Fuel depots, farms and workshops move diesel, kerosene, light oils and water from drums and tanks, often where an electric motor isn't allowed. They need an air-operated double diaphragm pump that one fitter can carry, bolt down, hose up and leave running.

The operator opens and shuts a nozzle at the far end of the hose. With the nozzle shut, the pump must stall at full air pressure without harm and restart by itself when the nozzle opens, however slowly it was running. It must start dry and draw from a drum below it. Scale and grit reach it. People work beside it, so its exhaust must be quietened. Fuel service means that all large metal parts on the liquid side must be earthed through one lead. Diaphragms are changed on site with spanners.

It replaces pumps on existing skids, so the pipe threads and mounting holes are fixed.

| Item | Target or limit |
|---|---|
| Yearly volume | 5,000 |
| Air supply | regulated, up to 7 bar |
| Free flow, water, at 7 bar | at least 140 L/min |
| Solids passed | 5 mm sphere |
| Suction lift, starting dry | 1 m |
| Liquid and surroundings | -20 to 80 °C |
| Size with everything fitted | 300 wide x 330 deep x 370 mm high |
| Mass, empty | at most 10 kg |
| Liquid inlet and outlet | 1 in NPT, female |
| Air inlet | 1/2 in NPT, female |
| Mounting | four 1/4 in bolts, 171 x 109 mm apart, on a level skid |

---

**What the brief means in loads**

A shut nozzle puts 7 bar on the whole liquid side. Dry running is worse for the rod: one diaphragm has 7 bar of air behind it and nothing in front. With an effective radius of 60 mm (decision 2), the pull is 0.7 x π x 60² = 7.9 kN.

**1. Rod level, liquid rising through both chambers**

Check valves that close by weight need upright flow. I lay the rod level, with a chamber at each end, the suction manifold and feet below, and the discharge manifold on top. The air valve sits in front and the air inlet behind.

The alternative is an upright rod with stacked chambers. The valve ducts then stand beside the 199 mm chambers, and two 63 mm flanges make 325 mm. That is too wide. Turned into the depth it fits, but the upper chamber's dome then stands above an outlet at its side and traps air, which spoils priming.

**2. How much each stroke moves**

The diaphragm rolls between radii of 47 and 73 mm, a mean of 60 mm. With a 40 mm stroke it moves π x 60² x 40 = 0.45 L, so 140 L/min takes 310 strokes a minute.

- A 50 mm mean radius gives 0.31 L and needs 446 strokes. The changeover then takes a larger share of each stroke.
- An 80 mm mean radius makes the rims 239 mm across and the pump about 367 mm high. Even if mass grew only in line with diameter, it would be 8.7 x 239 / 199 = 10.4 kg, over the limit.

**3. A diaphragm that rolls and doesn't stretch**

The diaphragm is nitrile over a nylon ply, 3.2 mm thick in its roll. The roll is about 45 mm long over a 35 mm span. At full stroke the straight distance is √(35² + 20²) = 40 mm, so there is length to spare.

Eight collars on the housing's rim hold each chamber 3.5 mm off it. They squeeze the 4.5 mm rubber rim by 22%, whatever the screw torque, and they centre the chamber. They also carry the earth path: chamber to housing is metal on metal, and so are the manifold joints.

Pressure inside the rim's bead lifts a chamber with 0.7 x π x 79.9² = 14.0 kN, or 1.75 kN on each of eight 5/16-18 screws. On 33.8 mm² that is 52 MPa.

**4. Check valves that pass grit**

Each valve is a loose 28.6 mm ball of fluorocarbon rubber on a 22 mm seat. The soft ball seals over fine dirt, which helps dry priming. Lift is set by the solids. At 9 mm the gap from ball to seat edge is √(12.4² + 16.2²) - 14.3 = 6.1 mm; at 7 mm it would be 4.6 mm, and the 5 mm sphere would stick. It would stick under a nitrile ball too, which fuel swells by a quarter in volume, leaving 4.1 mm. Fluorocarbon rubber, swollen by an estimated 5% in volume, leaves √(12.4² + 16.0²) - 14.5 = 5.7 mm.

Four cast fingers guide the ball with about 1.9 mm of clearance when it is seated and 1.5 mm at full lift, because the ball swells in fuel. A cast bar ends its lift. The 6061-T6 seats lie flush in the chambers, with an O-ring in each corner.

**5. Reversing without a dead point**

The simple way is for the rod to push the main spool. This spool shuts off both air chambers near mid travel, so a slow pump could stop there for good.

I use two stages. In the last 6.4 mm of stroke the incoming inner plate meets a pin, takes up 1.4 mm of slack and pushes a small pilot spool up to 5 mm across. The pilot then sends air to one end of the main spool. Until it has switched, the main spool stays put and the rod keeps pushing, so neither can rest halfway. O-ring friction holds the pilot between strokes.

The main spool is stainless 303, running with 0.03 mm play in a hard-anodised 6061-T6 sleeve. Supply air reaches it through two 10 mm passages.

**6. The rod and its end stops**

The rod is stainless 420, 15.8 mm in diameter, in oil-filled bronze bushings that need no greasing. A U-cup beyond each bushing keeps the air chambers apart. Each outer plate carries a cast-in 3/8-24 stud; 7.9 kN on its 56.6 mm² is 140 MPa. That pull comes and goes as the pump runs, so the stud's preload and fatigue life have still to be worked out. TPU bumpers take any overtravel.

**Making 5,000 a year**

- *Housing, chambers, valve body, pilot body, caps:* die-cast A380, then machined. They need draft, cored pockets and stock on sealing faces. The chamber's duct and ball cage draw along slides at its two ends.
- *Outer plates:* A380, die-cast round their studs and not machined.
- *Manifolds:* gravity die-cast A356. Their closed, branching passages need sand cores, held at three mouths.
- *Inner plates:* 4.76 mm S355, blanked, formed and zinc-plated.
- *Rod, spools, sleeves, seats:* turned from bar or tube; the rod and main spool are then ground, and the main sleeve honed after anodising.
- *Pins:* cold-headed and ground stainless 304.
- *Bushings:* the rod's are sintered, the pins' moulded in acetal.
- *Diaphragms:* compression-moulded round the fabric.
- *Bumpers:* injection-moulded.
- *Gaskets:* nitrile sheet, cut on steel-rule dies.
- *Bought:* screws, washers, retaining rings, O-rings, U-cups, balls and a 1 in NPT muffler.

**Building it from the middle outwards**

1. Press the rod bushings into the housing. Fit U-cups, then the pins' seals, bushings and rings, and push the pins in from the cavity.
2. Build the pilot valve. Lay it on its gasket between the pins and close the cavity with the inlet gasket and cap.
3. Build the main valve and screw it on over its gasket.
4. Pass the rod through. Add bumpers, inner plates and diaphragms, and screw in the outer plates.
5. Screw on the chambers until they stand on the collars.
6. Turn the pump over for the lower balls, seats and suction manifold. Stand it up for the upper seats, balls and discharge manifold.
7. Screw in the earth screw with its lock washer, then the muffler, and test.

**Against the brief**

- Volume: met by the processes chosen. 5,000 pumps take 10,000 chambers a year, and a die for aluminium lasts about 100,000 shots; no piece relies on hand fitting.
- 7 bar, shut outlet: to be tested. The chamber's dome is about 4 mm thick, but near the ball rooms its wall falls to an estimated 2.4 mm, and to 2 mm between a seat's counterbore and the flange pockets. Cored flanges and socket room cost this thickness. At 7 bar the hoop stress is about 0.7 x 25 / 2 = 8.8 MPa, and A380 yields near 160 MPa. Pores can still weaken a casting and a burst would spray fuel, so a burst test must prove these walls before release, or they must be thickened.
- Flow: to be tested; estimated at 160 L/min.
- Solids: not yet shown for the whole way through. The gap at the seat is 6 mm with new balls and an estimated 5.7 mm once fuel has swollen them, against 5 mm. At full stroke the outer plate's hexagon comes within about 2.5 mm of the dome, so a trial must show that no sphere is caught there, or the hexagon must be shortened. Their swelling, the way round them and their seal near -20 °C, where they stiffen and priming may suffer, have to be checked.
- Priming from 1 m, stall, restart and long running with grit: to be tested.
- Temperature: to be tested.
- Size: met, 260 x 293 x 327 mm against 300 x 330 x 370 mm.
- Mass: met, 8.7 kg of the 10 kg allowed.
- Pipe threads: met, 1 in and 1/2 in NPT.
- Mounting: met, four 7.5 mm slots for the 6.35 mm bolts, at the 171 x 109 mm asked.
- Earthing: continuity to be tested, also to the seats, which lie between O-rings, and to the outer plates, whose path runs through the rod's oiled bushings. The lead has a 5/16-18 screw and lock washer of its own, in a boss at the back of the suction manifold. Under a screw that holds anything else, it could be left off after a diaphragm change and a spark light the fuel.
- Exhaust noise: to be tested.
- Diaphragm change: not met for the second diaphragm. A 1/2 in socket spanner frees the chambers and two 7/8 in spanners free one outer plate, but nothing then holds the round rod while the other is unscrewed. The rod needs a hexagon socket under the thread at each end, which isn't in the model yet.

Three more trade-offs:

- The exhaust thread is only 14 mm deep, short of full make-up, because the sleeve's bore lies behind it. It carries only the muffler; a trial must show whether that works loose.
- At 7 bar the rod bumpers give an estimated 0.9 to 1.15 mm of the 1.3 mm between plate rim and housing. They must be a hard grade, and they are wearing parts. The grade is still to be chosen, for its give when worn and at 80 °C; if none stays under 1.3 mm, the plate's rim must be turned back less.
- The pump works only upright, since weight helps to close the balls.

**Not yet fit for fuel**

The chambers' thin walls have still to pass the burst test, and the earthing its continuity test. Both hold up the pump's release.

design.py (build123d, millimetres) builds the pieces and their assembly, and ends with product, the parts list, where each made piece names the folder of its shop programs. Its other words: bodies: what moves as one, the first standing still; joins: how the copies of a body hold; joints: a tree, each at 0 in the pose drawn; holds_by: the pair that keeps a setting, or hand, or load; flexible: thin and springy; stops: copies that meet at the end of a range; followers: pushed along until they touch; order: each copy with the way it comes from, and how far; show: about six seconds of the product at work; pushed: stays until it is moved on; slings: cloth or cord fast to two bodies; yearly: how many are made in a year; spec: the ratings, loads, sizes and flows of such a product. Part 1 of 2:

FILE: design.py
"""Air-operated double diaphragm pump, 1 inch, aluminium."""
import math
from functools import cache

from build123d import *


# Threads: major diameter, pitch
UNC_1_4, UNC_5_16, UNC_3_8, UNF_3_8 = (6.35, 1.27), (7.94, 1.411), (9.53, 1.588), (9.53, 1.058)
# 1 in and 1/2 in NPT, ASME B1.20.1: major diameter at the mouth, pitch, drill (1-5/32 and 23/32 in)
NPT_1, NPT_1_2, NPT_TAPER = (33.23, 2.209, 29.369), (21.22, 1.814, 18.256), 1 / 16
PORT_CHAMFER = 0.4  # beyond the major diameter
STOCK = 0.5  # on machined faces of the die castings
CLEAR_D, SOCKET_R = 8.7, 10.4  # for 5/16 in screws; room for a socket
RUN_PLAY, SLIP_PLAY, PLASTIC_PLAY, PRESS_FIT = 0.05, 0.1, 0.2, 0.07  # on the diameter, off the shaft
RAMP, RAMP_L = 0.4, 1.1  # 20 degree lead-in, wherever an O-ring enters a bore or passes a port

# Casing; x and z count from the middle of the rod
AXIS_Z = 160.5
RIM_R, BOLT_R = 99.5, 89
HOUSING_X, CHAMBER_X, CHAMBER_PARTING, BOSS_X = 63.5, 67, 75, 82
MOUTH_R, RELIEF_R = 77.5, (83.5, 95)  # the diaphragm's clamp begins at the mouth; reliefs lie between the screws
COLLAR_SEAT, COLLAR_D, COLLAR_HOLE, COLLAR_SINK = 13, 12.8, 13.5, 1.5  # collars round the screws limit the rubber's squeeze and centre the chamber
COLLAR_X = CHAMBER_X + COLLAR_SINK
RIM_BOLTS = [(BOLT_R * math.cos(a), BOLT_R * math.sin(a)) for a in (math.radians(22.5 + 45 * k) for k in range(8))]
DUCT_X, DUCT_R, DUCT_BORE, BULB_R, DRAIN_Z = 98, 17, 26, 25.5, -60
CHAMBER_TOP, CHAMBER_BOTTOM = 111, -105
FLANGE_W, FLANGE_D, FLANGE_R, CHAMBER_FLANGE, FLANGE_T = 63, 75, 8.5, 10.5, 13
LAND_H, LAND_INSET = 1.5, 2  # a manifold bears on its chamber with a raised land
FLANGE_BOLTS = [(DUCT_X + i * 23, j * 29) for i in (-1, 1) for j in (-1, 1)]
MANIFOLD_BOLTS = [(s * x, y) for s in (1, -1) for x, y in FLANGE_BOLTS]
FLANGE_THREAD, SPOT_D, WASHER_T, FLAT_WASHER_T = 13.5, 17.5, 2, 1.6

# Check valves
BALL_D, BALL_LIFT, CAGE_R, GUIDE_R, GUIDE_LEAN, INLET_BAR_TOP = 28.6, 9, 20.6, 16.6, 0.05, 44  # the fingers leave a ball room to swell in fuel
SEAT_D, SEAT_BORE, SEAT_T, SEAT_CONE, SEAT_ANGLE = 50, 22, 5, 2, 35
SEAT_GLAND_D, SEAT_GLAND = 44.8, 1.5  # O-ring 44 x 2 is stretched into both corners of a seat
SEAT_MOUTH = SEAT_BORE / 2 + SEAT_CONE * math.tan(math.radians(SEAT_ANGLE))
BALL_UP = BALL_D / 2 / math.sin(math.radians(SEAT_ANGLE)) - SEAT_MOUTH / math.tan(math.radians(SEAT_ANGLE))

# Manifolds
PORT_R, PORT_Y, PORT_THREAD, PORT_DEPTH = 22, 41.5, 19, 23
MANIFOLD_STOCK, TEE_X = 2.2, 60
DISCHARGE_Z = AXIS_Z + CHAMBER_TOP
DISCHARGE_PIPE, DISCHARGE_R, DOME_R, DOME_Z = 33.5, 18.5, 26, 22
SUCTION_TOP = AXIS_Z + CHAMBER_BOTTOM
SUCTION_PIPE, SUCTION_R, ELBOW_R, PIPE_WALL = 26, 16.5, 22, 4.5
FOOT_X, FOOT_W, FOOT_L, FOOT_T, SLOT_X, SLOT_Y, SLOT_W, ACCESS_D = 80, 45, 127, 8, 85.5, 54.5, 7.5, 20.5
EARTH_Y, EARTH_BOSS, EARTH_THREAD = 33, 16, 12  # the earth lead's own screw, behind the suction pipe

# Rod and diaphragms
STROKE, ROD_D, ROD_THREAD = 40, 15.875, 22  # 5/8 in rod
ROD_PLAY = 0.09  # pressing the bushings in closes their bores by 0.04
PLATE_R, PLATE_T, PLATE_EDGE, PLATE_HEX, HUB_D = 47, 4.76, 5, 18.5, 22
DIAPHRAGM_R, DIAPHRAGM_T, WEB_T, RIM_T = 97.5, 3.2, 4, 4.5  # web and rim are squeezed to 3.5
PLY_R, PLY_T, WEB_HOLE = 92, 0.5, HUB_D + 0.5
ROLL_IN, ROLL_OUT, ROLL_R = (47, 70, 6.8), (73, 58, 7.8), 11  # flanks of the convolution (foot, angle, bend), and its crest
PLATE_GROOVES, RIM_GROOVE, GROOVE_W, GROOVE_H = (19, 28, 37), 79.9, 2.8, 1.5  # beads lie in the last two; the others take the squeezed rubber
ROD_END = HOUSING_X - PLATE_T
FLOOR_X = 35.5
BUMPER_T = ROD_END - STROKE / 2 - FLOOR_X
BUSH_D, BUSH_L, BUSH_FLANGE, BUSH_FLANGE_T, BUSH_NOSE, GLAND_D = 20, 16, 22.4, 2.5, 0.35, 22.9
CUP_D, CUP_H, CUP_ROOM, CUP_X = 25.4, 4.76, 5.3, 28  # U-cup 5/8 x 1 x 3/16 in
STUD_SINK, BUMPER_D, BUMPER_SEAT_D, PLATE_HOLE = 6, 31, 33, 10

# Centre housing
BLOCK_TOP, BLOCK_BACK, VALVE_PAD_Y, INLET_PAD_Y, CAVITY_Y = 68.5, 16, -47.5, 68, 18.5
RATING_HOLES = [(i * 27.5, -14.5 + j * 22.5) for i in (-1, 1) for j in (-1, 1)]
VALVE_BOLTS = [(i * 32.5, j * 59.5) for i in (-1, 1) for j in (-1, 1)]
INLET_BOLTS = [(i * 25.5, j * 40.5) for i in (-1, 1) for j in (-1, 1)]
INLET_W, INLET_H, INLET_R, INLET_BOSS, INLET_PORT, INLET_THREAD, INLET_RIB_X = 74, 105, 11.5, 31, 18, 15.5, 31
VALVE_THREAD, CORE_MEET = 18.5, -14
PAD_W, PAD_EARS, PAD_EAR_Z, PAD_R = 60, 87, 48, 9.525  # the milled seat of the air valve
GASKET_T, GASKET_GAP = 1.5, 1.25

# Air passages (x, z) between the air valve and the pilot cavity or, for the feeds, the air chambers
PORT_PITCH, AIR_D, FEED_D, SIGNAL_D = 14, 10, 12, 5
SUPPLIES = [(0, s * 2 * PORT_PITCH) for s in (1, -1)]
FEEDS = [(s * 15, s * PORT_PITCH) for s in (1, -1)]
SIGNALS = [(0, s * 15.5) for s in (1, -1)]

# Air valve; y counts from its bore
VALVE_Y, VALVE_END, VALVE_EAR_Y, VALVE_FRONT, EXHAUST_Y = -75, 76.5, 17.5, -30, -39
VALVE_BACK = VALVE_PAD_Y - GASKET_GAP - VALVE_Y
EXHAUST_THREAD, EXHAUST_DEPTH, VALVE_SPOT_D = 14, 17.4, 19.05
CAP_W, CAP_T, CAP_FLANGE, CAP_CLEAR, CAP_THREAD, VALVE_CLEAR = 51, 10, 9, 6.8, 11.8, 10.3
CAP_BOLTS = [(i * 18, j * 18) for i in (-1, 1) for j in (-1, 1)]
SLEEVE_D, SLEEVE_END, SPOOL_D, SPOOL_END, SPOOL_NECK = 38, 60, 22, 47, 14
SPOOL_TRAVEL, SLEEVE_HOLE, SIGNAL_Z, CUSHION_T = PORT_PITCH, 5, 57, 4
SLEEVE_NOSE, SIGNAL_HOLE, GALLERY = 6, 3.5, (28, 6)
SPOOL_PLAY, SLEEVE_PLAY = 0.03, 0.15  # the bore is honed after anodising, which adds 0.075 to the outside
SPIGOT_L = VALVE_END - SLEEVE_END - CUSHION_T
SLEEVE_PORTS = [k * PORT_PITCH for k in range(-2, 3)]
SLEEVE_RINGS = [(k + 0.5) * PORT_PITCH for k in range(-3, 3)]
CAP_RINGS = [4, 9]
RING_GROOVE = (34.7, 2.65)  # diameter and width for O-ring 34.5 x 2
VALVE_RELIEFS = [(-SIGNAL_Z, 5.5), *[(z, 8) for z in SLEEVE_PORTS], (SIGNAL_Z, 5.5)]  # place and width

# Pilot valve and its pins
PILOT_Y, PILOT_PITCH, PILOT_THROW, PILOT_D, PILOT_BORE, PILOT_END = 34.3, 6, 5, 14, 8, 17.5
PILOT_W, PILOT_H, PILOT_R, PILOT_FOOT, PILOT_HOLE, PILOT_VENT, PILOT_ROOM = 55, 43, 6, 4.7, 2.5, 3.2, 0.6
PILOT_GASKET_T, PILOT_GASKET_GAP, PILOT_CHANNEL = 3, 2.4, 2.5
PILOT_BASE, PILOT_TOP = CAVITY_Y + PILOT_GASKET_GAP - PILOT_Y, INLET_PAD_Y + GASKET_GAP - PILOT_Y
PILOT_PORTS = [k * PILOT_PITCH for k in range(-2, 3)]
PILOT_RINGS = [(k + 0.5) * PILOT_PITCH for k in range(-3, 3)]
PILOT_LANDS = [k * 2 * PILOT_PITCH for k in (-1, 0, 1)]
PILOT_RELIEFS = [(x, PILOT_HOLE + 0.1) for x in PILOT_PORTS]
PILOT_SLEEVE_END, PILOT_SPOOL_END, PILOT_COLLAR, CLIP_X = 20, 22.8, 17, PILOT_END + 0.2
PILOT_PORT_D, PILOT_PORT_ANGLES = 1, range(0, 180, 36)  # many small holes, over which the spool's O-rings pass
PILOT_RING_GROOVE, PILOT_GALLERY, CLIP_GROOVE = (11.6, 2), (9.5, 2), (13.4, 1.1)  # diameter, width; the last for DIN 471 14 x 1
LAND_GROOVE, PILOT_NECK = (5.35, 2), (5.6, 7.6)  # O-ring 5.3 x 1.5 slides with 12 % squeeze
PIN_D, PIN_HEAD_D, PIN_HEAD, PIN_STOP, PIN_BOSS_X = 4, 6.4, 1.5, 28.2, 37
PIN_TRAVEL = PIN_STOP - PIN_HEAD - PILOT_SPOOL_END + PILOT_THROW / 2
PIN_L = ROD_END - STROKE / 2 + PIN_TRAVEL - PIN_STOP
PIN_BUSH_D, PIN_BUSH_X, PIN_BUSH_L, PIN_SEAL_D, PIN_SEAL_W = 10, 32, 4, 6.4, 2

# Joint faces and their gaskets, which fit either way up: corners (x, z, radius), and holes (diameter, places)
QUARTERS = [(1, 1, 1), (-1, 1, -1), (-1, -1, 1), (1, -1, -1)]
VALVE_OUTLINE, PILOT_OUTLINE, PILOT_GASKET_OUTLINE, INLET_OUTLINE = ([(i * x, j * z, r) for i, j, way in QUARTERS for x, z, r in quarter[::way]] for quarter in (
    [(29.3, 50, 2), (42, 50, 9.4), (42, 69, 9.4)],
    [(PILOT_END + 0.5, 4.5, 1.3), (PILOT_W / 2, 4.5, 1.3), (PILOT_W / 2, PILOT_H / 2, PILOT_R)],  # notched to pass a pin that is pushed right in
    [(11.2, 11, 1.3), (PILOT_W / 2, 11, 1.3), (PILOT_W / 2, 15.5, 1.3), (11.2, 15.5, 1.3), (11.2, PILOT_H / 2, 1.3)],  # four arms find its place
    [(INLET_W / 2, INLET_H / 2, INLET_R)]))
VALVE_GASKET_HOLES = [(VALVE_CLEAR, VALVE_BOLTS), (AIR_D, SUPPLIES + [(0, SIGNAL_Z), (0, -SIGNAL_Z)]),
                      (FEED_D, FEEDS + [(-x, z) for x, z in FEEDS]), (SIGNAL_D, SIGNALS + [(0, 0)])]
PILOT_GASKET_HOLES = [(SIGNAL_D, SIGNALS)]
VENT_SLOT_W, VENT_SLOT = 4, [(0, -7), (0, 7)]  # the pilot's exhaust; it takes the squeezed rubber and stays open
INLET_GASKET_HOLES = [(COLLAR_HOLE, INLET_BOLTS), (42, [(0, 0)])]

FACING_Y = Plane((0, 0, 0), x_dir=(1, 0, 0), z_dir=(0, -1, 0))  # sketches in x and z; its normal is -y


def at_y(y):
    return FACING_Y.offset(-y)


def outline(corners, plane=Plane.XY):
    """A polygon; a third number rounds its corner."""
    with BuildSketch(plane) as shape:
        Polygon(*[c[:2] for c in corners], align=None)
        for u, v, radius in (c for c in corners if len(c) == 3):
            fillet(shape.vertices().sort_by_distance((u, v, 0))[0], radius)
    return shape.sketch


def mirrored(corners):
    """The corners of a half outline, followed by those across its second axis."""
    return corners + [(-u, *rest) for u, *rest in corners[::-1] if u]


def spin(corners, axis=Axis.Z, mode=Mode.ADD):
    """Revolves a half section of (radius, height) corners."""
    radial = Vector(0, 0, -1) if abs(axis.direction.Z) < 0.5 else Vector(0, 1, 0)
    revolve(outline(corners, Plane(axis.position, x_dir=radial, z_dir=radial.cross(axis.direction))), axis, mode=mode)


def bore(plane, places, d, depth, mode=Mode.SUBTRACT, taper=0):
    """Holes or bosses that run from a plane, against its normal."""
    with BuildSketch(plane) as circles:
        with Locations(*places):
            Circle(d / 2)
    extrude(circles.sketch, depth, dir=-plane.z_dir, taper=taper, mode=mode)


def tap_drill(thread):
    d, pitch = thread
    return round(d - pitch, 1)


def tapped(plane, places, thread, depth):
    """Blind tapped holes, with the drill's run-out under them."""
    d, pitch = thread
    r, end = tap_drill(thread) / 2, depth + 2 * pitch
    for place in places:
        spin([(0, 0), (d / 2, 0), (d / 2, depth), (r, depth), (r, end), (0, end + r * math.tan(math.radians(20)))],
             Axis(plane.from_local_coords(place), -plane.z_dir), Mode.SUBTRACT)


def small_end(thread, length):
    """The major diameter of a pipe thread, that far from its mouth."""
    return round(thread[0] - length * NPT_TAPER, 2)


def pipe_port(mouth, thread, length, depth):
    """A chamfered NPT port. Its thread is cut on the 1:16 taper, and stands here plain, as wide as its small end."""
    wide, r, hole = thread[0] / 2 + PORT_CHAMFER, small_end(thread, length) / 2, thread[2] / 2
    spin([(0, 0), (wide, 0), (r, wide - r), (r, length), (hole, length), (hole, depth), (0, depth)], Axis(mouth.origin, -mouth.z_dir), Mode.SUBTRACT)


def ring_bore(d, end, reliefs=()):
    """The wall (radius, place) of a bore for O-rings: a lead-in at each end, and a ramped relief that keeps them off each port's edge."""
    r, wide, mouth = d / 2, d / 2 + RAMP, 1.25
    middle = [corner for z, w in reliefs for corner in ((r, z - w / 2 - RAMP_L), (wide, z - w / 2), (wide, z + w / 2), (r, z + w / 2 + RAMP_L))]
    return [(r + mouth * RAMP, -end), (r, mouth * RAMP_L - end), *middle, (r, end - mouth * RAMP_L), (r + mouth * RAMP, end)]


def ridge(r, foot, top, width=GROOVE_W):
    """The corners of a bead or its groove, going outward."""
    return [(r - width / 2, foot), (r - width / 2 + 0.25, top, 0.6), (r + width / 2 - 0.25, top, 0.6), (r + width / 2, foot)]


def groove(places, d, width):
    """Ring grooves round the z axis, down to diameter d."""
    for z in places:
        spin([(d / 2, z - width / 2), (d, z - width / 2), (d, z + width / 2), (d / 2, z + width / 2)], mode=Mode.SUBTRACT)


def channel(points, width):
    """Round-ended slots from point to point, in the open sketch."""
    for a, b in zip(points, points[1:]):
        SlotCenterPoint(((a[0] + b[0]) / 2, (a[1] + b[1]) / 2), b, width)


def rim_reliefs(face, depth, mode):
    """Pockets between the screws of a rim, which core it out and give the squeezed rubber room.."""
    r, width = sum(RELIEF_R) / 2, RELIEF_R[1] - RELIEF_R[0]
    with BuildSketch(Plane.YZ.offset(face)) as pockets:
        with PolarLocations(0, len(RIM_BOLTS)):
            channel([(r * math.cos(a), r * math.sin(a)) for a in (-0.22, 0, 0.22)], width)
    extrude(pockets.sketch, depth, taper=4, mode=mode)


def beyond(plane):
    """Mills away all that stands over a plane."""
    split(bisect_by=plane, keep=Keep.BOTTOM)


def blend(part, radius, where=lambda middle: True):
    """Fillets the seams that the last feature made with the rest."""
    fillet([edge for edge in part.edges(Select.NEW) if where(edge.center())], radius)


# ---------------------------------------------------------------- liquid side

def ball_room(seat, rise=14.8):
    """The room round a check ball whose seat ends at that height."""
    top = seat + rise + CAGE_R
    spin([(0, seat - 1), (CAGE_R + 1.2, seat - 1), (CAGE_R - 0.2, top, CAGE_R - 0.5), (0, top)], Axis((DUCT_X, 0, 0), (0, 0, 1)))


def ball_fingers(seat, height, bar_top, reach, turn=0):
    """Four fingers in that room guide the ball, and a flat bar that reaches across above it ends its lift.."""
    stop, ribs = BALL_UP + BALL_LIFT + BALL_D / 2, []
    for edge, foot, top in ((GUIDE_R, -0.4, height), (-reach, stop, bar_top)):
        with BuildPart() as rib:
            extrude(outline([(edge, foot), (30, foot), (30, top), (edge - (top - foot) * GUIDE_LEAN, top)], Plane.XZ), 6, both=True)
            extrude(outline(mirrored([(1.8, -2), (1.8 + top / 60, top)]), Plane.YZ), 40, both=True, mode=Mode.INTERSECT)
            fillet(rib.edges().filter_by(lambda e: abs(e.center().Y) > 1 and (abs(e.center().Z - stop) < 0.01 if edge < 0 else e.center().X < edge)), 1)
        ribs.append(rib.part)
    finger, bar = ribs
    with Locations(Location((DUCT_X, 0, seat), (0, 0, turn))):
        add(bar, mode=Mode.SUBTRACT)
        with PolarLocations(0, 4, 45):
            add(finger, mode=Mode.SUBTRACT)


def d_shape(plane, radius, back, lean=0):
    """A half round about the plane's origin, with straight sides that run back along its y and spread by lean."""
    a = math.radians(lean)
    u, v, wide = radius * math.cos(a), -radius * math.sin(a), radius / math.cos(a) + back * math.tan(a)
    with BuildSketch(plane) as shape:
        with BuildLine():
            ThreePointArc((-u, v), (0, -radius), (u, v))
            Polyline((u, v), (wide, back), (-wide, back), (-u, v))
        make_face()
    return shape.sketch


@cache
def chamber_core(side):
    """What a slide of the chamber's die forms: half of the duct, and the pockets of a flange.."""
    end = CHAMBER_TOP if side > 0 else CHAMBER_BOTTOM
    face, r, w = Plane((DUCT_X, 0, end + side * STOCK), x_dir=(1, 0, 0), z_dir=(0, 0, side)), SEAT_D / 2 - STOCK, DUCT_BORE / 2
    with BuildPart() as lip:  # the dome's wall stays whole as far as the diaphragm rolls on it
        spin([(0, 70), (76.9, 70), (60, 102.5), (0, 102.5)], Axis.X)
        extrude(outline([(-w, -w - 1.5, 9), (20, -w - 1.5), (20, w + 1.5), (-w, w + 1.5, 9)], face), 120, dir=-face.z_dir, taper=0.7, mode=Mode.SUBTRACT)
    with BuildPart() as core:
        extrude(outline([(-22, -w, 9), (w, -w, w - 0.1), (w, w, w - 0.1), (-22, w, 9)], face), abs(face.origin.Z), dir=-face.z_dir, taper=0.7)
        add(lip.part, mode=Mode.SUBTRACT)
        if side < 0:
            ball_room(end + SEAT_T)
            ball_fingers(end + SEAT_T, 42, INLET_BAR_TOP, 20, 90)
        else:
            spin([(0, 0), (21, 0), (20.5, 6), (w - 1, 7), (0, 7)], Axis(face.origin, -face.z_dir))
        spin([(0, 0), (r, 0), (r - 0.2, SEAT_T), (0, SEAT_T)], Axis(face.origin, -face.z_dir))
        holes = [(x - DUCT_X, y) for x, y in FLANGE_BOLTS]
        bore(face, holes[:2], 6.3, abs(face.origin.Z) - 92, Mode.ADD, 1.5)
        bore(face, holes[2:], 6.3, 9, Mode.ADD, 1.5)
        for j in (1, -1):
            with BuildSketch(face):
                channel([(-12.5, j * 28.6), (0, j * 31), (12.5, j * 28.6)], 6.5)
                channel([(24.3, j * 18.3), (27, j * 13)], 4.6)
            extrude(amount=-7.5, taper=3)
            with BuildSketch(face):
                channel([(-23.5, j * 19), (-27.4, j * 9.5)], 4.2)
            extrude(amount=-9.9 - side * 1.1, taper=2)
    return core.part


def square_flange(face, side):
    """One of the chamber's square flanges, with the post that ties it to the rim."""
    inner, outer, under = CHAMBER_X - STOCK, DUCT_X + FLANGE_W / 2, face - side * CHAMBER_FLANGE
    with BuildPart() as flange:
        plan = [(inner, FLANGE_D / 2 + 0.2), (outer, FLANGE_D / 2 - 0.6), (outer, 0.6 - FLANGE_D / 2), (inner, -FLANGE_D / 2 - 0.2)]
        extrude(outline([(*c, FLANGE_R) for c in plan]), 120, both=True)
        extrude(outline([(60, face + side * STOCK), (outer + 1, face + side * STOCK), (outer + 1, under + side * 0.7), (BOSS_X - 0.5, under),
                         (BOSS_X - 0.5, side * 88), (60, side * 87)], Plane.XZ), 50, both=True, mode=Mode.INTERSECT)
        fillet(flange.edges().filter_by(lambda e: abs(e.center().Z - under) < 1 and e.center().X > DUCT_X - 5), 1.2)
    return flange.part


def screw_ring(flange):
    """The chamber's eight bosses and the rib between them, blended into the flange on which they stand."""
    with BuildPart() as ring:
        spin([(76, CHAMBER_PARTING), (104, CHAMBER_PARTING), (104, flange), (91.9, flange, 1.5), (91.3, 80.5, 1.6), (86.7, 80.5, 1.6), (86.1, flange, 1.5), (76, flange)], Axis.X)
        with BuildPart(mode=Mode.PRIVATE) as boss:
            spin([(0, flange - 1), (10.2, flange - 1), (9.8, BOSS_X, 1.5), (0, BOSS_X)], Axis.X)
        with Locations(*[(0, y, z) for y, z in RIM_BOLTS]):
            add(boss.part)
        blend(ring, 1.2)
        with BuildSketch(Plane.YZ.offset(CHAMBER_PARTING)):
            Circle(BOLT_R + 5)
            Circle(BOLT_R - 5, mode=Mode.SUBTRACT)
            with Locations(*RIM_BOLTS):
                Circle(11.6)
            Circle(RIM_R - 0.1, mode=Mode.INTERSECT)
        extrude(amount=BOSS_X, mode=Mode.INTERSECT)
    return ring.part

@cache
def chamber_casting():
    face, plan = CHAMBER_X - STOCK, Plane((DUCT_X, 0, 0), x_dir=(0, 1, 0), z_dir=(0, 0, 1))
    flange = CHAMBER_PARTING + 1.5
    with BuildPart() as ribs:
        with BuildSketch(Plane.YZ.offset(CHAMBER_PARTING)):
            with PolarLocations(70, 3, -45, 135):
                Rectangle(37, 4.6)
            mirror(about=Plane.YZ)
        extrude(amount=29, taper=2)
        spin([(0, 70), (89, 70), (89, 80), (82, 80, 6), (77.5, 86, 10), (54.6, 102.8, 8), (0, 102.8)], Axis.X, Mode.INTERSECT)
        fillet(ribs.edges().filter_by(lambda e: e.center().X > 79.5 and e.geom_type != GeomType.CIRCLE and abs((e % 0.5).X) < 0.9), 1)
    with BuildPart() as bulb:
        extrude(d_shape(plan.offset(CHAMBER_BOTTOM + 5), BULB_R, DUCT_X - CHAMBER_PARTING + 1, 1), 38.5, dir=(0, 0, 1))
        fillet(bulb.edges().group_by(Axis.Z)[-1].sort_by(Axis.X)[1:], BULB_R - 1.5)
        add(square_flange(CHAMBER_BOTTOM, -1))
        blend(bulb, 2.5, lambda middle: middle.X > BOSS_X + 2)
    with BuildPart() as pockets:  # beside the duct
        with BuildSketch(Plane.YZ.offset(face)):
            for j in (1, -1):
                channel([(j * 8, 93), (j * 19, 91.3)], 7)
        extrude(amount=11.5, taper=2)
        with BuildSketch(Plane.YZ.offset(face)):
            for j in (1, -1):
                channel([(j * 18.5, -85.3), (j * 18.5, -91)], 7)
        extrude(amount=15, taper=2)
        for side, angles, depth in ((1, (0.11, 0.18), 8.4), (-1, (0.14, 0.25), 11)):  # in the floor of the bead's groove
            with BuildSketch(Plane.YZ.offset(face)):
                for j in (1, -1):
                    channel([(j * RIM_GROOVE * math.sin(a), side * RIM_GROOVE * math.cos(a)) for a in angles], GROOVE_W + 0.2)
            extrude(amount=depth, taper=1.2)
        with Locations((DUCT_X, 0, -100)):
            Cylinder(25, 44, mode=Mode.SUBTRACT)
        with Locations((DUCT_X - 13, 4, 0), (DUCT_X - 13, -4, 0)):
            Cylinder(12, 220, mode=Mode.SUBTRACT)
    with BuildPart() as chamber:
        spin([(0, face), (110, face), (110, flange), (73.5, flange, 3), (60, 102.5, 42), (21, 112.5, 160), (0, 112.5)], Axis.X)
        extrude(d_shape(plan.offset(-99), DUCT_R, DUCT_X - 70, 1), 201, dir=(0, 0, 1))
        blend(chamber, 2, lambda middle: abs(middle.Z) < 98)
        spin([(RIM_R - 0.3, face), (111, face), (111, flange + 3), (97, flange + 3), (97, flange), (RIM_R + 0.05, flange, 1.5)], Axis.X, Mode.SUBTRACT)
        add(bulb.part)
        blend(chamber, 1.5, lambda middle: middle.X > BOSS_X + 2 and middle.Z > -80)
        add([screw_ring(flange), ribs.part, square_flange(CHAMBER_TOP, 1)])
        spin([(0, DUCT_X), (10.6, DUCT_X), (9.8, 119.3, 1.2), (0, 119.3)], Axis((0, 0, DRAIN_Z), (1, 0, 0)))
        blend(chamber, 0.8)
        for y, z in RIM_BOLTS[5:7]:  # room for a socket
            spin([(0, BOSS_X), (SOCKET_R, BOSS_X), (SOCKET_R + 0.6, 115), (0, 115)], Axis((0, y, z), (1, 0, 0)), Mode.SUBTRACT)
        spin([(0, face), (MOUTH_R + 3.5, face), (73.5, CHAMBER_X + 0.57, 6), (57.3, 98.7, 37.5), (20.4, 108, 150), (0, 108)], Axis.X, Mode.SUBTRACT)  # a round nose and a plain flare
        spin([c[:2] for c in ridge(RIM_GROOVE, face, CHAMBER_X + GROOVE_H)], Axis.X, Mode.SUBTRACT)
        rim_reliefs(face, 6.5, Mode.SUBTRACT)
        for y, z in RIM_BOLTS:
            spin([(0, face), (4.2, face), (3.9, CHAMBER_PARTING), (4.2, BOSS_X), (0, BOSS_X)], Axis((0, y, z), (1, 0, 0)), Mode.SUBTRACT)
        add([chamber_core(1), chamber_core(-1), pockets.part], mode=Mode.SUBTRACT)
    return chamber.part


def make_chamber():
    with BuildPart() as chamber:
        add(chamber_casting())
        beyond(Plane((CHAMBER_X, 0, 0), z_dir=(-1, 0, 0)))
        bore(Plane.YZ.offset(BOSS_X), RIM_BOLTS, CLEAR_D, BOSS_X - CHAMBER_X)
        bore(Plane.YZ.offset(COLLAR_X), RIM_BOLTS, COLLAR_SEAT, COLLAR_SINK)
        for face in (Plane.XY.offset(CHAMBER_TOP), Plane((0, 0, CHAMBER_BOTTOM), x_dir=(1, 0, 0), z_dir=(0, 0, -1))):
            beyond(face)
            bore(face, [(DUCT_X, 0)], SEAT_D, SEAT_T)
            tapped(face, FLANGE_BOLTS, UNC_5_16, FLANGE_THREAD)
    return chamber.part


def manifold_flange(face, side):
    """The right-hand flange of a manifold, drafted from the parting at y = 0; side is the way to its back."""
    w, d, back, stock = FLANGE_W / 2, FLANGE_D / 2, face + side * FLANGE_T, face - side * MANIFOLD_STOCK
    with BuildPart() as flange:
        extrude(outline(mirrored([(w + 0.5, 0), (w - 0.2, d, FLANGE_R)]), Plane((DUCT_X, 0, face))), 20, both=True)
        extrude(outline([(0, back + side * 0.8), (d + 1, back + side * 0.1), (d + 1, stock + side * 0.7), (0, stock)], Plane.YZ), 140, both=True, mode=Mode.INTERSECT)
        fillet(flange.edges().filter_by(lambda e: e.center().Y > 1 and abs(e.center().Z - back) < 1), 1.5)
        mirror(about=Plane.XZ)
    return flange.part


def port_tee(z, side, radius):
    """The middle of a manifold's pipe, with the 1 in port toward that side of y."""
    mouth = PORT_Y + MANIFOLD_STOCK
    with BuildPart() as tee:
        spin([(0, -TEE_X), (radius, -TEE_X), (radius, TEE_X), (0, TEE_X)], Axis((0, 0, z), (1, 0, 0)))
        spin([(0, -5), (PORT_R + 0.4, -5, 4.9), (PORT_R - 0.4, mouth), (0, mouth)], Axis((0, 0, z), (0, side, 0)))
        blend(tee, 3)
    return tee.part


def port_core(z, side, radius):
    spin([(0, -radius), (radius, -radius, radius - 0.5), (radius, PORT_Y + 25), (0, PORT_Y + 25)], Axis((0, 0, z), (0, side, 0)))


def finish_manifold(face, side, port_z, port_side):
    """Machining of both manifolds: flanges with their lands, screw holes and port."""
    joint = Plane((0, 0, face), x_dir=(1, 0, 0), z_dir=(0, 0, -side))
    beyond(joint)
    with BuildSketch(joint) as relief:
        with Locations((DUCT_X, 0), (-DUCT_X, 0)):
            Rectangle(FLANGE_W + 2, FLANGE_D + 2)
            RectangleRounded(FLANGE_W - 2 * LAND_INSET, FLANGE_D - 2 * LAND_INSET, FLANGE_R - LAND_INSET, mode=Mode.SUBTRACT)
    extrude(relief.sketch, LAND_H, dir=-joint.z_dir, mode=Mode.SUBTRACT)
    bore(joint, MANIFOLD_BOLTS, CLEAR_D, FLANGE_T)
    bore(joint.offset(-FLANGE_T), MANIFOLD_BOLTS, SPOT_D, 3)
    mouth = Plane((0, port_side * PORT_Y, port_z), z_dir=(0, port_side, 0))
    bore(mouth.offset(3), [(0, 0)], 2 * PORT_R + 1, 3)
    pipe_port(mouth, NPT_1, PORT_THREAD, PORT_DEPTH)


@cache
def discharge_core():
    """The sand core, with its prints."""
    r = DISCHARGE_R - PIPE_WALL
    with BuildPart() as core:
        ball_room(LAND_H, DOME_Z - LAND_H)
        spin([(0, -20), (CAGE_R + 1.2, -20), (CAGE_R + 1.2, LAND_H - 1), (0, LAND_H - 1)], Axis((DUCT_X, 0, 0), (0, 0, 1)))
        spin([(0, 0), (r, 0), (r, DUCT_X + r, r - 0.5), (0, DUCT_X + r)], Axis((0, 0, DISCHARGE_PIPE), (1, 0, 0)))
        ball_fingers(0, 22, 48, 6)
        mirror(about=Plane.YZ)
        port_core(DISCHARGE_PIPE, 1, r - 0.5)
    return core.part


@cache
def discharge_body():
    axis, inner = Axis((DUCT_X, 0, 0), (0, 0, 1)), DUCT_X - FLANGE_W / 2
    with BuildPart() as manifold:
        spin([(0, 5), (DOME_R, 5), (DOME_R, DOME_Z + DOME_R, DOME_R - 0.1), (0, DOME_Z + DOME_R)], axis)
        spin([(0, TEE_X), (DISCHARGE_R, TEE_X), (DISCHARGE_R, DUCT_X + DISCHARGE_R, DISCHARGE_R - 0.1), (0, DUCT_X + DISCHARGE_R)], Axis((0, 0, DISCHARGE_PIPE), (1, 0, 0)))
        blend(manifold, 3)
        spin([(0, 4), (DOME_R + 3.5, 4), (DOME_R + 3.5, FLANGE_T - 0.1), (DOME_R + 0.2, FLANGE_T + 0.7, 2.6), (DOME_R - 1, DOME_Z), (0, DOME_Z)], axis)
        add(manifold_flange(0, 1))
        extrude(outline([(inner + 0.3, 11, 3), (inner + 15, 11), (inner + 15, -11), (inner + 0.3, -11, 3)], Plane.XY.offset(9.5)), 14, dir=(0, 0, 1))  # web under the pipe
        mirror(about=Plane.YZ)
        add(port_tee(DISCHARGE_PIPE, 1, DISCHARGE_R))
    return manifold.part


def make_discharge_manifold():
    with BuildPart() as manifold:
        add(discharge_body())
        add(discharge_core(), mode=Mode.SUBTRACT)
        finish_manifold(0, 1, DISCHARGE_PIPE, 1)
    return manifold.part


def suction_pipe(radius, start, top):
    """The right half of the suction pipe, which bends up into its flange."""
    with BuildLine(Plane.XZ) as path:
        FilletPolyline((start, SUCTION_PIPE), (DUCT_X, SUCTION_PIPE), (DUCT_X, top), radius=ELBOW_R)
    with BuildSketch(Plane.YZ.offset(start)) as section:
        with Locations((0, SUCTION_PIPE)):
            Circle(radius)
    sweep(section.sketch, path.line)


@cache
def suction_core():
    """The sand core, with its prints.."""
    r = SUCTION_R - PIPE_WALL
    with BuildPart() as core:
        suction_pipe(r, 0, SUCTION_TOP + 25)
        mirror(about=Plane.YZ)
        port_core(SUCTION_PIPE, -1, r - 0.5)
    return core.part


@cache
def suction_body():
    toe, w, plan = FOOT_L / 2, FOOT_W / 2, Plane((FOOT_X, 0, 0))
    with BuildPart() as trough:
        extrude(outline([(toe + 1, FOOT_T - 0.2), (14.5, FOOT_T + 0.7, 9), (12, 40), (toe + 1, 40)], Plane.YZ), 140, both=True)
        extrude(outline(mirrored([(w - 5.6, 0), (w - 4.4, toe + 1)]), plan), 45, both=True, mode=Mode.INTERSECT)
        fillet(trough.edges().filter_by(lambda e: abs(e.center().X - FOOT_X) > 10 and e.center().Y < toe and e.center().Z < 39), 3)
    with BuildPart() as foot:
        extrude(outline([(0, -MANIFOLD_STOCK), (toe, -1.05), (toe, 13), (26, 15.5, 14), (13, 29), (0, 29.5)], Plane.YZ), 140, both=True)
        extrude(outline(mirrored([(w, 0), (w - 1.2, toe, 2)]), plan), 40, both=True, mode=Mode.INTERSECT)
        fillet(foot.edges().filter_by(lambda e: e.center().Z > 12 and e.center().Y > 14), 1.5)
        add(trough.part, mode=Mode.SUBTRACT)
        extrude(outline(mirrored([(SLOT_W / 2, SLOT_Y - SLOT_W / 2, SLOT_W / 2 - 0.1), (SLOT_W / 2 + 0.3, toe + 1)]), Plane((SLOT_X, 0, 0))), 12, both=True, mode=Mode.SUBTRACT)
        blend(foot, 1.2, lambda middle: middle.Z > 1)
        mirror(about=Plane.XZ)
    with BuildPart() as manifold:
        suction_pipe(SUCTION_R, TEE_X, SUCTION_TOP - 3)
        add([manifold_flange(SUCTION_TOP, -1), foot.part])
        mirror(about=Plane.YZ)
        add(port_tee(SUCTION_PIPE, -1, SUCTION_R))
        bore(Plane((0, EARTH_Y + MANIFOLD_STOCK, SUCTION_PIPE), z_dir=(0, 1, 0)), [(0, 0)], EARTH_BOSS, EARTH_Y + MANIFOLD_STOCK - 10, Mode.ADD, -2)  # earth boss
    return manifold.part


def make_suction_manifold():
    with BuildPart() as manifold:
        add(suction_body())
        add(suction_core(), mode=Mode.SUBTRACT)
        finish_manifold(SUCTION_TOP, -1, SUCTION_PIPE, -1)
        beyond(Plane((0, 0, 0), z_dir=(0, 0, -1)))
        bore(Plane.XY.offset(25), [p for p in MANIFOLD_BOLTS if abs(p[0]) < DUCT_X], ACCESS_D, 25)
        earth = Plane((0, EARTH_Y, SUCTION_PIPE), z_dir=(0, 1, 0))
        bore(earth.offset(3), [(0, 0)], EARTH_BOSS + 2, 3)
        tapped(earth, [(0, 0)], UNC_5_16, EARTH_THREAD)
    return manifold.part


def make_seat():
    r, gland = (SEAT_D - SLIP_PLAY) / 2, SEAT_GLAND_D / 2
    with BuildPart() as seat:
        spin([(SEAT_BORE / 2, 0), (gland, 0), (gland, SEAT_GLAND), (r, SEAT_GLAND), (r, SEAT_T - SEAT_GLAND), (gland, SEAT_T - SEAT_GLAND),
              (gland, SEAT_T), (SEAT_MOUTH, SEAT_T), (SEAT_BORE / 2, SEAT_T - SEAT_CONE)])
    return seat.part


def make_ball():
    with BuildPart() as ball:
        Sphere(BALL_D / 2)
    return ball.part


def convolution(offset):
    """The corners of the diaphragm's roll at mid stroke, that far toward the liquid from its middle."""
    (inner, a, bend_in), (outer, b, bend_out) = ((r, math.radians(angle), bend) for r, angle, bend in (ROLL_IN, ROLL_OUT))
    inner, outer = inner - offset * math.tan(a / 2), outer + offset * math.tan(b / 2)
    rise = (outer - inner) / (1 / math.tan(a) + 1 / math.tan(b))
    return [(inner, offset, bend_in - offset), (inner + rise / math.tan(a), offset + rise, ROLL_R + offset), (outer, offset, bend_out - offset)]


def ply_face(offset, reach=PLY_R, hole=WEB_HOLE / 2):
    return [(hole, offset), *convolution(offset), (reach, offset)]


def make_diaphragm_fabric():
    with BuildPart() as ply:
        spin(ply_face(PLY_T / 2) + ply_face(-PLY_T / 2)[::-1])
        bore(Plane.XY.offset(1), RIM_BOLTS, COLLAR_HOLE, 2)
    return ply.part


def diaphragm_shape():
    """Rubber and fabric as they leave the mould.."""
    top = (CHAMBER_X - HOUSING_X) / 2 + GROOVE_H

    def face(side):
        t, web, rim, edge = side * DIAPHRAGM_T / 2, side * WEB_T / 2, side * RIM_T / 2, PLATE_R - PLATE_EDGE
        web_bead, rim_bead = (ridge(r, foot, top, GROOVE_W - 0.6) if side > 0 else [] for r, foot in ((PLATE_GROOVES[-1], web), (RIM_GROOVE, rim)))
        return [(WEB_HOLE / 2, web), *web_bead, (edge - 1, web), (edge, t), *convolution(t), (MOUTH_R, t), (MOUTH_R + 0.8, rim), *rim_bead, (DIAPHRAGM_R, rim)]

    with BuildPart() as diaphragm:
        spin(face(1) + face(-1)[::-1])
        bore(Plane.XY.offset(RIM_T / 2), RIM_BOLTS, COLLAR_HOLE, RIM_T)
    return diaphragm.part


def make_diaphragm():
    with BuildPart() as diaphragm:
        add(diaphragm_shape())
        add(make_diaphragm_fabric(), mode=Mode.SUBTRACT)
    return diaphragm.part


def make_outer_plate():
    hub = CHAMBER_X - HOUSING_X
    with BuildPart() as plate:
        with BuildSketch():
            RegularPolygon(22.6 / 2, 6, major_radius=False)  # 7/8 in spanner
        extrude(amount=PLATE_HEX, taper=1.2)
        grooves = [corner for r in PLATE_GROOVES for corner in ridge(r, 0, GROOVE_H)]
        spin([(0, -hub), (HUB_D / 2 - 0.2, -hub), (HUB_D / 2, 0), *grooves, (PLATE_R, 0, PLATE_EDGE), (PLATE_R, 7.2, 0.8), (38, 7.2), (20, 9.6), (0, 9.6)])
        with Locations((0, 0, STUD_SINK)):
            add(make_stud(), mode=Mode.SUBTRACT)
    return plate.part


def inner_plate_section(reach):
    """The plate's rim turns away from the diaphragm, on a radius of two thicknesses."""
    corner, slope = PLATE_R - 4.5, math.tan(math.radians(20))
    inner = corner - PLATE_T * math.tan(math.radians(10))
    return [(0, 0), (inner, 0, 2 * PLATE_T), (reach, (inner - reach) * slope)], [(0, PLATE_T), (corner, PLATE_T, 3 * PLATE_T), (reach, PLATE_T + (corner - reach) * slope)]


def make_inner_plate():
    under, over = inner_plate_section(PLATE_R)
    with BuildPart() as plate:
        spin(under + over[::-1])
        Hole(PLATE_HOLE / 2)
    return plate.part


def make_rod():
    r = (ROD_D - ROD_PLAY) / 2
    with BuildPart() as rod:
        spin([(0, -ROD_END), (r - 0.5, -ROD_END), (r, 1.5 - ROD_END), (r, ROD_END - 1.5), (r - 0.5, ROD_END), (0, ROD_END)])
        for end in (Plane.XY.offset(ROD_END), Plane.XY.reverse().offset(ROD_END)):
            tapped(end, [(0, 0)], UNF_3_8, ROD_THREAD)
    return rod.part


def bushing_section(inside, outside, nose):
    """A tapered nose starts the bushing in its seat; the flange ends the press and backs the U-cup."""
    under, flange = BUSH_L - BUSH_FLANGE_T, BUSH_FLANGE / 2
    return [(inside, 0), (outside - nose, 0), (outside, 1.3), (outside, under), (flange, under), (flange, BUSH_L), (inside, BUSH_L)]


def make_rod_bushing():
    with BuildPart() as bushing:
        spin(bushing_section(ROD_D / 2, (BUSH_D + PRESS_FIT) / 2, BUSH_NOSE))
    return bushing.part


def make_rod_bumper():
    with BuildPart() as bumper:
        spin([(ROD_D / 2 - 0.3, 0), (BUMPER_D / 2, 0), (BUMPER_D / 2 - 0.2, BUMPER_T, 1), (ROD_D / 2 - 0.2, BUMPER_T)])
    return bumper.part


def make_u_cup():
    a, b = ROD_D / 2, CUP_D / 2
    with BuildPart() as cup:
        spin([(a + 0.1, 0), (b - 0.1, 0), (b + 0.25, CUP_H), (b - 1, CUP_H), (b - 1.5, 2), (a + 1.5, 2), (a + 1, CUP_H), (a - 0.25, CUP_H)])
    return cup.part


# ---------------------------------------------------------------- centre housing

@cache
def air_room():
    """One air chamber, with the pockets that core out the middle of the housing.."""
    face = HOUSING_X + STOCK
    with BuildPart() as pockets:
        for y0, y1, z, floor in ((-41.8, 12, 41.7, 4.2), (8, 12, 63.2, 4.2), (-4, 12.2, 61.7, 10.5), (-41.8, 12, 63, 27)):
            with BuildSketch(Plane.YZ.offset(floor)):
                with Locations(((y0 + y1) / 2, 0)):
                    RectangleRounded(y1 - y0, 2 * z, 1.4)
            extrude(amount=50 - floor, taper=-1.2)
        extrude(outline([(10, -22, 3), (57.5, -22, 18), (57.5, 22, 18), (10, 22, 3)], Plane.YZ.offset(33)), 17, dir=(1, 0, 0), taper=-1.2)  # beside the pilot cavity
        spin([(0, 0), (63.5, 0), (64.1, 50), (0, 50)], Axis.X, Mode.INTERSECT)
        for z in (VALVE_BOLTS[-1][1], -VALVE_BOLTS[-1][1]):  # bosses of the valve's screws
            extrude(d_shape(Plane((VALVE_BOLTS[-1][0], -17, z), x_dir=(0, 0, 1), z_dir=(0, -1, 0)), 8.5, 12, 2), 30, dir=(0, -1, 0), mode=Mode.SUBTRACT)
    with BuildPart() as room:
        spin([(0, FLOOR_X), (54.5, FLOOR_X, 12), (75.9, HOUSING_X - 0.25, 6), (MOUTH_R + 3.5, face), (MOUTH_R + 3.5, face + 1), (0, face + 1)], Axis.X)
        add(pockets.part)
        bore(at_y(-45), SUPPLIES, AIR_D + 7.5, 62)
        spin([(0, 0), (15.5, 0), (14.9, FLOOR_X + STOCK), (0, FLOOR_X + STOCK)], Axis.X, Mode.SUBTRACT)
        with BuildSketch(Plane.YZ.offset(4.2)):
            for j in (1, -1):
                channel([(14.3, j * 8.2), (12.4, j * 11.3), (12.4, j * 20)], 3)
        extrude(amount=34, taper=-0.6)
        spin([(0, 0), (BUSH_D / 2 - 0.75, 0), (BUSH_D / 2 - 0.35, FLOOR_X + 1), (0, FLOOR_X + 1)], Axis.X)
        spin([(0, 30), (8.5, 30), (8, PIN_BOSS_X), (0, PIN_BOSS_X)], Axis((0, PILOT_Y, 0), (1, 0, 0)), Mode.SUBTRACT)
        bore(Plane.YZ.offset(PIN_BOSS_X), [(PILOT_Y, 0)], PIN_BUSH_D - 1, PIN_BOSS_X - PIN_BUSH_X - STOCK, Mode.ADD, 3)
        rim_reliefs(face, -5.5, Mode.ADD)
        bore(Plane.YZ.offset(COLLAR_X + STOCK), RIM_BOLTS, 6.3, 13.5, Mode.ADD, 2)
    return room.part

@cache
def pilot_cavity():
    """The cavity for the pilot valve, and the cored holes and pockets round it.."""
    back = at_y(INLET_PAD_Y + STOCK).reverse()
    with BuildPart() as cavity:
        for w, h in ((PILOT_W + 3.2, PILOT_H + 3.2), (28, 72)):
            with BuildSketch(back):
                RectangleRounded(w, h, PILOT_R - 0.5)
            extrude(amount=CAVITY_Y - INLET_PAD_Y, taper=1.2)
        bore(at_y(CAVITY_Y + 1).reverse(), SUPPLIES, AIR_D - 0.4, CAVITY_Y + 1 - CORE_MEET, Mode.ADD, 1.2)
        bore(at_y(CAVITY_Y + 1).reverse(), SIGNALS, SIGNAL_D - 0.6, 7, Mode.ADD, 3)
        bore(at_y(CAVITY_Y + 1).reverse(), [(0, 0)], PILOT_VENT - 0.3, 7, Mode.ADD, 2)
        bore(back, INLET_BOLTS, 6.4, 10.5, Mode.ADD, 1.5)
        with BuildSketch(back):
            for j in (1, -1):
                channel([(-14.5, j * 44.8), (14.5, j * 44.8)], 8.4)
                for i in (1, -1):
                    channel([(i * 20.5, j * 30), (i * 30.5, j * 30)], 6.4)
        extrude(amount=-7.5, taper=3)
    return cavity.part


@cache
def valve_seat_cores():
    """The cored holes and pockets under the air valve.."""
    front = at_y(VALVE_PAD_Y - STOCK)
    with BuildPart() as cores:
        bore(front, SUPPLIES, AIR_D - 0.4, CORE_MEET - front.origin.Y, Mode.ADD, 1.2)
        bore(front, VALVE_BOLTS, 7.6, 27, Mode.ADD, 1.5)
        with BuildSketch(front):
            with Locations((0, 54.5), (0, -54.5)):
                RectangleRounded(46, 20, 3)
        extrude(amount=-7, taper=3)
    return cores.part


@cache
def housing_casting():
    face, front, back = HOUSING_X + STOCK, VALVE_PAD_Y - STOCK, INLET_PAD_Y + STOCK
    with BuildPart() as block:
        extrude(outline(mirrored([(43.2, front - 2), (43.2, BLOCK_BACK + 1.2)])), BLOCK_TOP, both=True, taper=1)
        fillet(block.edges().filter_by(Axis.Y).filter_by(lambda e: abs(e.center().Z) > 1), 9.5)
        beyond(at_y(front))
    with BuildPart() as gussets:  # they thicken the wall in the gutters between block and dishes
        spin([(0, -45), (67.4, -45), (67.4, 45), (0, 45)], Axis.X)
        extrude(outline(mirrored([(50, -32), (50, BLOCK_BACK + 0.6)])), BLOCK_TOP, both=True, taper=1, mode=Mode.INTERSECT)
    with BuildPart() as pad:
        extrude(outline(mirrored([(INLET_W / 2 + 0.9, 55.5), (INLET_W / 2 + 0.9, back + 1)])), INLET_H / 2, both=True, taper=1)
        fillet(pad.edges().filter_by(Axis.Y).filter_by(lambda e: abs(e.center().Z) > 1), INLET_R)
        beyond(at_y(back).reverse())
    with BuildPart() as pocket:
        tee = mirrored([(22.5, -36.5, 5), (22.5, -11, 5), (6, -11, 9), (6, 5, 5)])
        extrude(outline(tee, Plane.XY.offset(BLOCK_TOP)), 23, dir=(0, 0, -1), taper=2)
        fillet(pocket.edges().group_by(Axis.Z)[0], 3.5)
        mirror(about=Plane.XY)
    with BuildPart() as housing:
        spin([(0, 30.8), (58, 32.3, 16), (76.5, 54, 18), (RIM_R - 0.7, 54.8), (RIM_R, 55.5), (RIM_R, face), (0, face)], Axis.X)
        bore(Plane.YZ.offset(COLLAR_X + STOCK), RIM_BOLTS, COLLAR_D + 2 * STOCK, COLLAR_X - HOUSING_X + 1, Mode.ADD, -2)
        mirror(about=Plane.YZ)
        add([block.part, gussets.part, pad.part])
        add(pocket.part, mode=Mode.SUBTRACT)
        fillet([edge for top in housing.faces().filter_by(lambda f: abs(f.center().Z) > BLOCK_TOP - 0.01) for hole in top.inner_wires() for edge in hole.edges()], 1.2)
        for w, h in ((34, 27), (17.5, 40)):  # round the pilot cavity
            extrude(outline(mirrored([(w, -h, 8), (w + 0.8, 0), (w, h, 8)]), at_y(10)), 50, dir=(0, 1, 0))
        room = air_room()
        add([room, room.mirror(Plane.YZ), pilot_cavity(), valve_seat_cores()], mode=Mode.SUBTRACT)
        bore(Plane.XY.offset(BLOCK_TOP), RATING_HOLES, 2.8, 3, taper=3)  # for a rating plate
    return housing.part


def make_housing():
    front, back = at_y(VALVE_PAD_Y), at_y(INLET_PAD_Y).reverse()
    with BuildPart() as housing:
        add(housing_casting())
        for s in (1, -1):
            side = Plane((0, 0, 0), x_dir=(0, s, 0), z_dir=(s, 0, 0))
            beyond(side.offset(HOUSING_X))
            bore(side.offset(COLLAR_X), RIM_BOLTS, COLLAR_D, COLLAR_X - HOUSING_X, Mode.ADD)
            bore(side.offset(COLLAR_X), RIM_BOLTS, UNC_5_16[0], 17)
            for d, x, depth in ((BUMPER_SEAT_D, FLOOR_X + 1, 1), (BUSH_D, FLOOR_X, FLOOR_X), (GLAND_D, FLOOR_X, FLOOR_X - CUP_X + BUSH_FLANGE_T),
                                (CUP_D, CUP_X + CUP_ROOM, CUP_ROOM)):
                bore(side.offset(x), [(0, 0)], d, depth)
            for d, x in ((PIN_BUSH_D, PIN_BUSH_X), (PIN_SEAL_D, PIN_BUSH_X - PIN_SEAL_W), (PIN_D + 0.2, PIN_STOP - 1)):
                bore(side.offset(PIN_BOSS_X), [(s * PILOT_Y, 0)], d, PIN_BOSS_X - x)
        with BuildSketch(front):
            Rectangle(PAD_W, 160)
            with Locations((0, PAD_EAR_Z + 20), (0, -PAD_EAR_Z - 20)):
                RectangleRounded(PAD_EARS, 40, PAD_R)
        extrude(amount=20, mode=Mode.SUBTRACT)
        tapped(front, VALVE_BOLTS, UNC_3_8, VALVE_THREAD)
        bore(front, SUPPLIES, AIR_D, CAVITY_Y + 1 - VALVE_PAD_Y)
        bore(front, SIGNALS, SIGNAL_D, CAVITY_Y + 1 - VALVE_PAD_Y)
        bore(front, [(0, 0)], SIGNAL_D, -VALVE_PAD_Y)
        bore(back, [(0, 0)], PILOT_VENT, INLET_PAD_Y)
        bore(front, FEEDS, FEED_D, 10)
        with BuildSketch(back):
            Rectangle(INLET_W + 4, INLET_H + 2)
        extrude(amount=1, mode=Mode.SUBTRACT)
        bore(back, INLET_BOLTS, UNC_5_16[0], 14)
        with BuildSketch(at_y(CAVITY_Y)):
            RectangleRounded(PILOT_W + PILOT_ROOM, PILOT_H + PILOT_ROOM, PILOT_R)
        extrude(amount=-1, mode=Mode.SUBTRACT)
    return housing.part


# ---------------------------------------------------------------- main air valve

@cache
def valve_casting():
    back, floor = VALVE_BACK + STOCK, VALVE_FRONT + 2
    with BuildPart() as flange:
        extrude(outline(VALVE_OUTLINE, at_y(back)), 14, dir=(0, -1, 0))
        extrude(outline(mirrored([(0, VALVE_EAR_Y - 0.7), (45, VALVE_EAR_Y - 0.1), (45, back)])), 80, both=True, mode=Mode.INTERSECT)
    with BuildPart() as plate:
        extrude(outline(mirrored([(38, VALVE_FRONT, 1.5), (38, -22, 1.5), (17, -15)])), 52, both=True)
        extrude(outline(mirrored([(0, -50), (38, -49.3, 2), (38, 49.3, 2), (0, 50)]), at_y(0)), 40, both=True, mode=Mode.INTERSECT)
        extrude(outline([(-22.2, -44.8), (0, -44.8), (0, 44.8), (-22.2, 44.8)], Plane.YZ), 40, both=True, taper=-1.2, mode=Mode.SUBTRACT)
        extrude(outline([(-25, -41.3), (-19.5, -41.3), (-19.5, 41.3), (-25, 41.3)], Plane.YZ), 30, both=True, taper=1.2)  # behind the pockets
    with BuildPart() as belly:
        extrude(outline(mirrored([(27, -23, 22.5), (27, back - 5)])), 37, both=True)
        fillet(belly.edges().filter_by(Plane.XY).filter_by(lambda e: e.center().Y < back - 6), 3.5)
    with BuildPart() as head:
        with BuildSketch(Plane.YZ):
            with Locations((0, VALVE_END - CAP_FLANGE / 2 + 0.3)):
                Rectangle(CAP_W + 0.3, CAP_FLANGE + 0.6)
        extrude(amount=CAP_W / 2, both=True, taper=0.7)
        fillet(head.edges().filter_by(lambda e: abs(e.center().X) > CAP_W / 2 - 0.1 and e.length < 20), 2)
        mirror(about=Plane.XY)
    with BuildPart() as pockets:
        extrude(outline([(*c, 3) for c in ((2.5, 8), (27.5, 8), (27.5, 24), (13, 39), (2.5, 39))], at_y(floor)), 4.7, dir=(0, 1, 0), taper=4)
        fillet(pockets.edges().group_by(Axis.Y)[-1], 1.5)
        mirror(about=Plane.YZ)
        mirror(about=Plane.XY)
    with BuildPart() as body:
        extrude(d_shape(Plane.XY, 23, back - 5), VALVE_END - CAP_FLANGE + 1, both=True)
        add(head.part)
        blend(body, 2, lambda middle: middle.Y < 15)
        add(plate.part)
        blend(body, 2, lambda middle: abs(middle.Z) > 49 and middle.Y < -16)
        add([flange.part, belly.part])
        for s in (1, -1):  # side ribs
            extrude(outline([(-16, s * 13), (VALVE_EAR_Y + 1, s * 13), (VALVE_EAR_Y + 1, s * 17.5), (-16, s * 17.5)], Plane.YZ), 30.5, dir=(s, 0, 0), taper=1.5)
        for x, z in VALVE_BOLTS:  # room for a socket
            spin([(0, -16), (SOCKET_R, -16), (SOCKET_R, VALVE_EAR_Y - 0.8), (0, VALVE_EAR_Y - 0.8)], Axis((x, 0, z), (0, 1, 0)), Mode.SUBTRACT)
        with BuildSketch(at_y(VALVE_FRONT)):
            RectangleRounded(70, 94.5, 2)
        extrude(amount=4.5, taper=2)
        with BuildSketch(at_y(VALVE_FRONT - 4.5)):
            RectangleRounded(64.6, 89, 2)
        extrude(amount=VALVE_FRONT - 4.5 - floor, taper=3, mode=Mode.SUBTRACT)
        add(pockets.part, mode=Mode.SUBTRACT)
        fillet(body.edges().filter_by(lambda e: abs(e.center().Y - floor) < 0.01 and abs(e.center().X) < 30 and abs(e.center().Z) < 40), 1.2)
        bore(at_y(floor), [(i * 25.5, j * 38) for i in (1, -1) for j in (1, -1)], 4.5, 4, taper=3)
        spin([(0, 20), (21.8, 20), (21.2, -EXHAUST_Y, 2), (0, -EXHAUST_Y)], Axis((0, 0, 0), (0, -1, 0)))  # exhaust boss
        blend(body, 1.2)
        add(list(valve_cores()), mode=Mode.SUBTRACT)
    return body.part
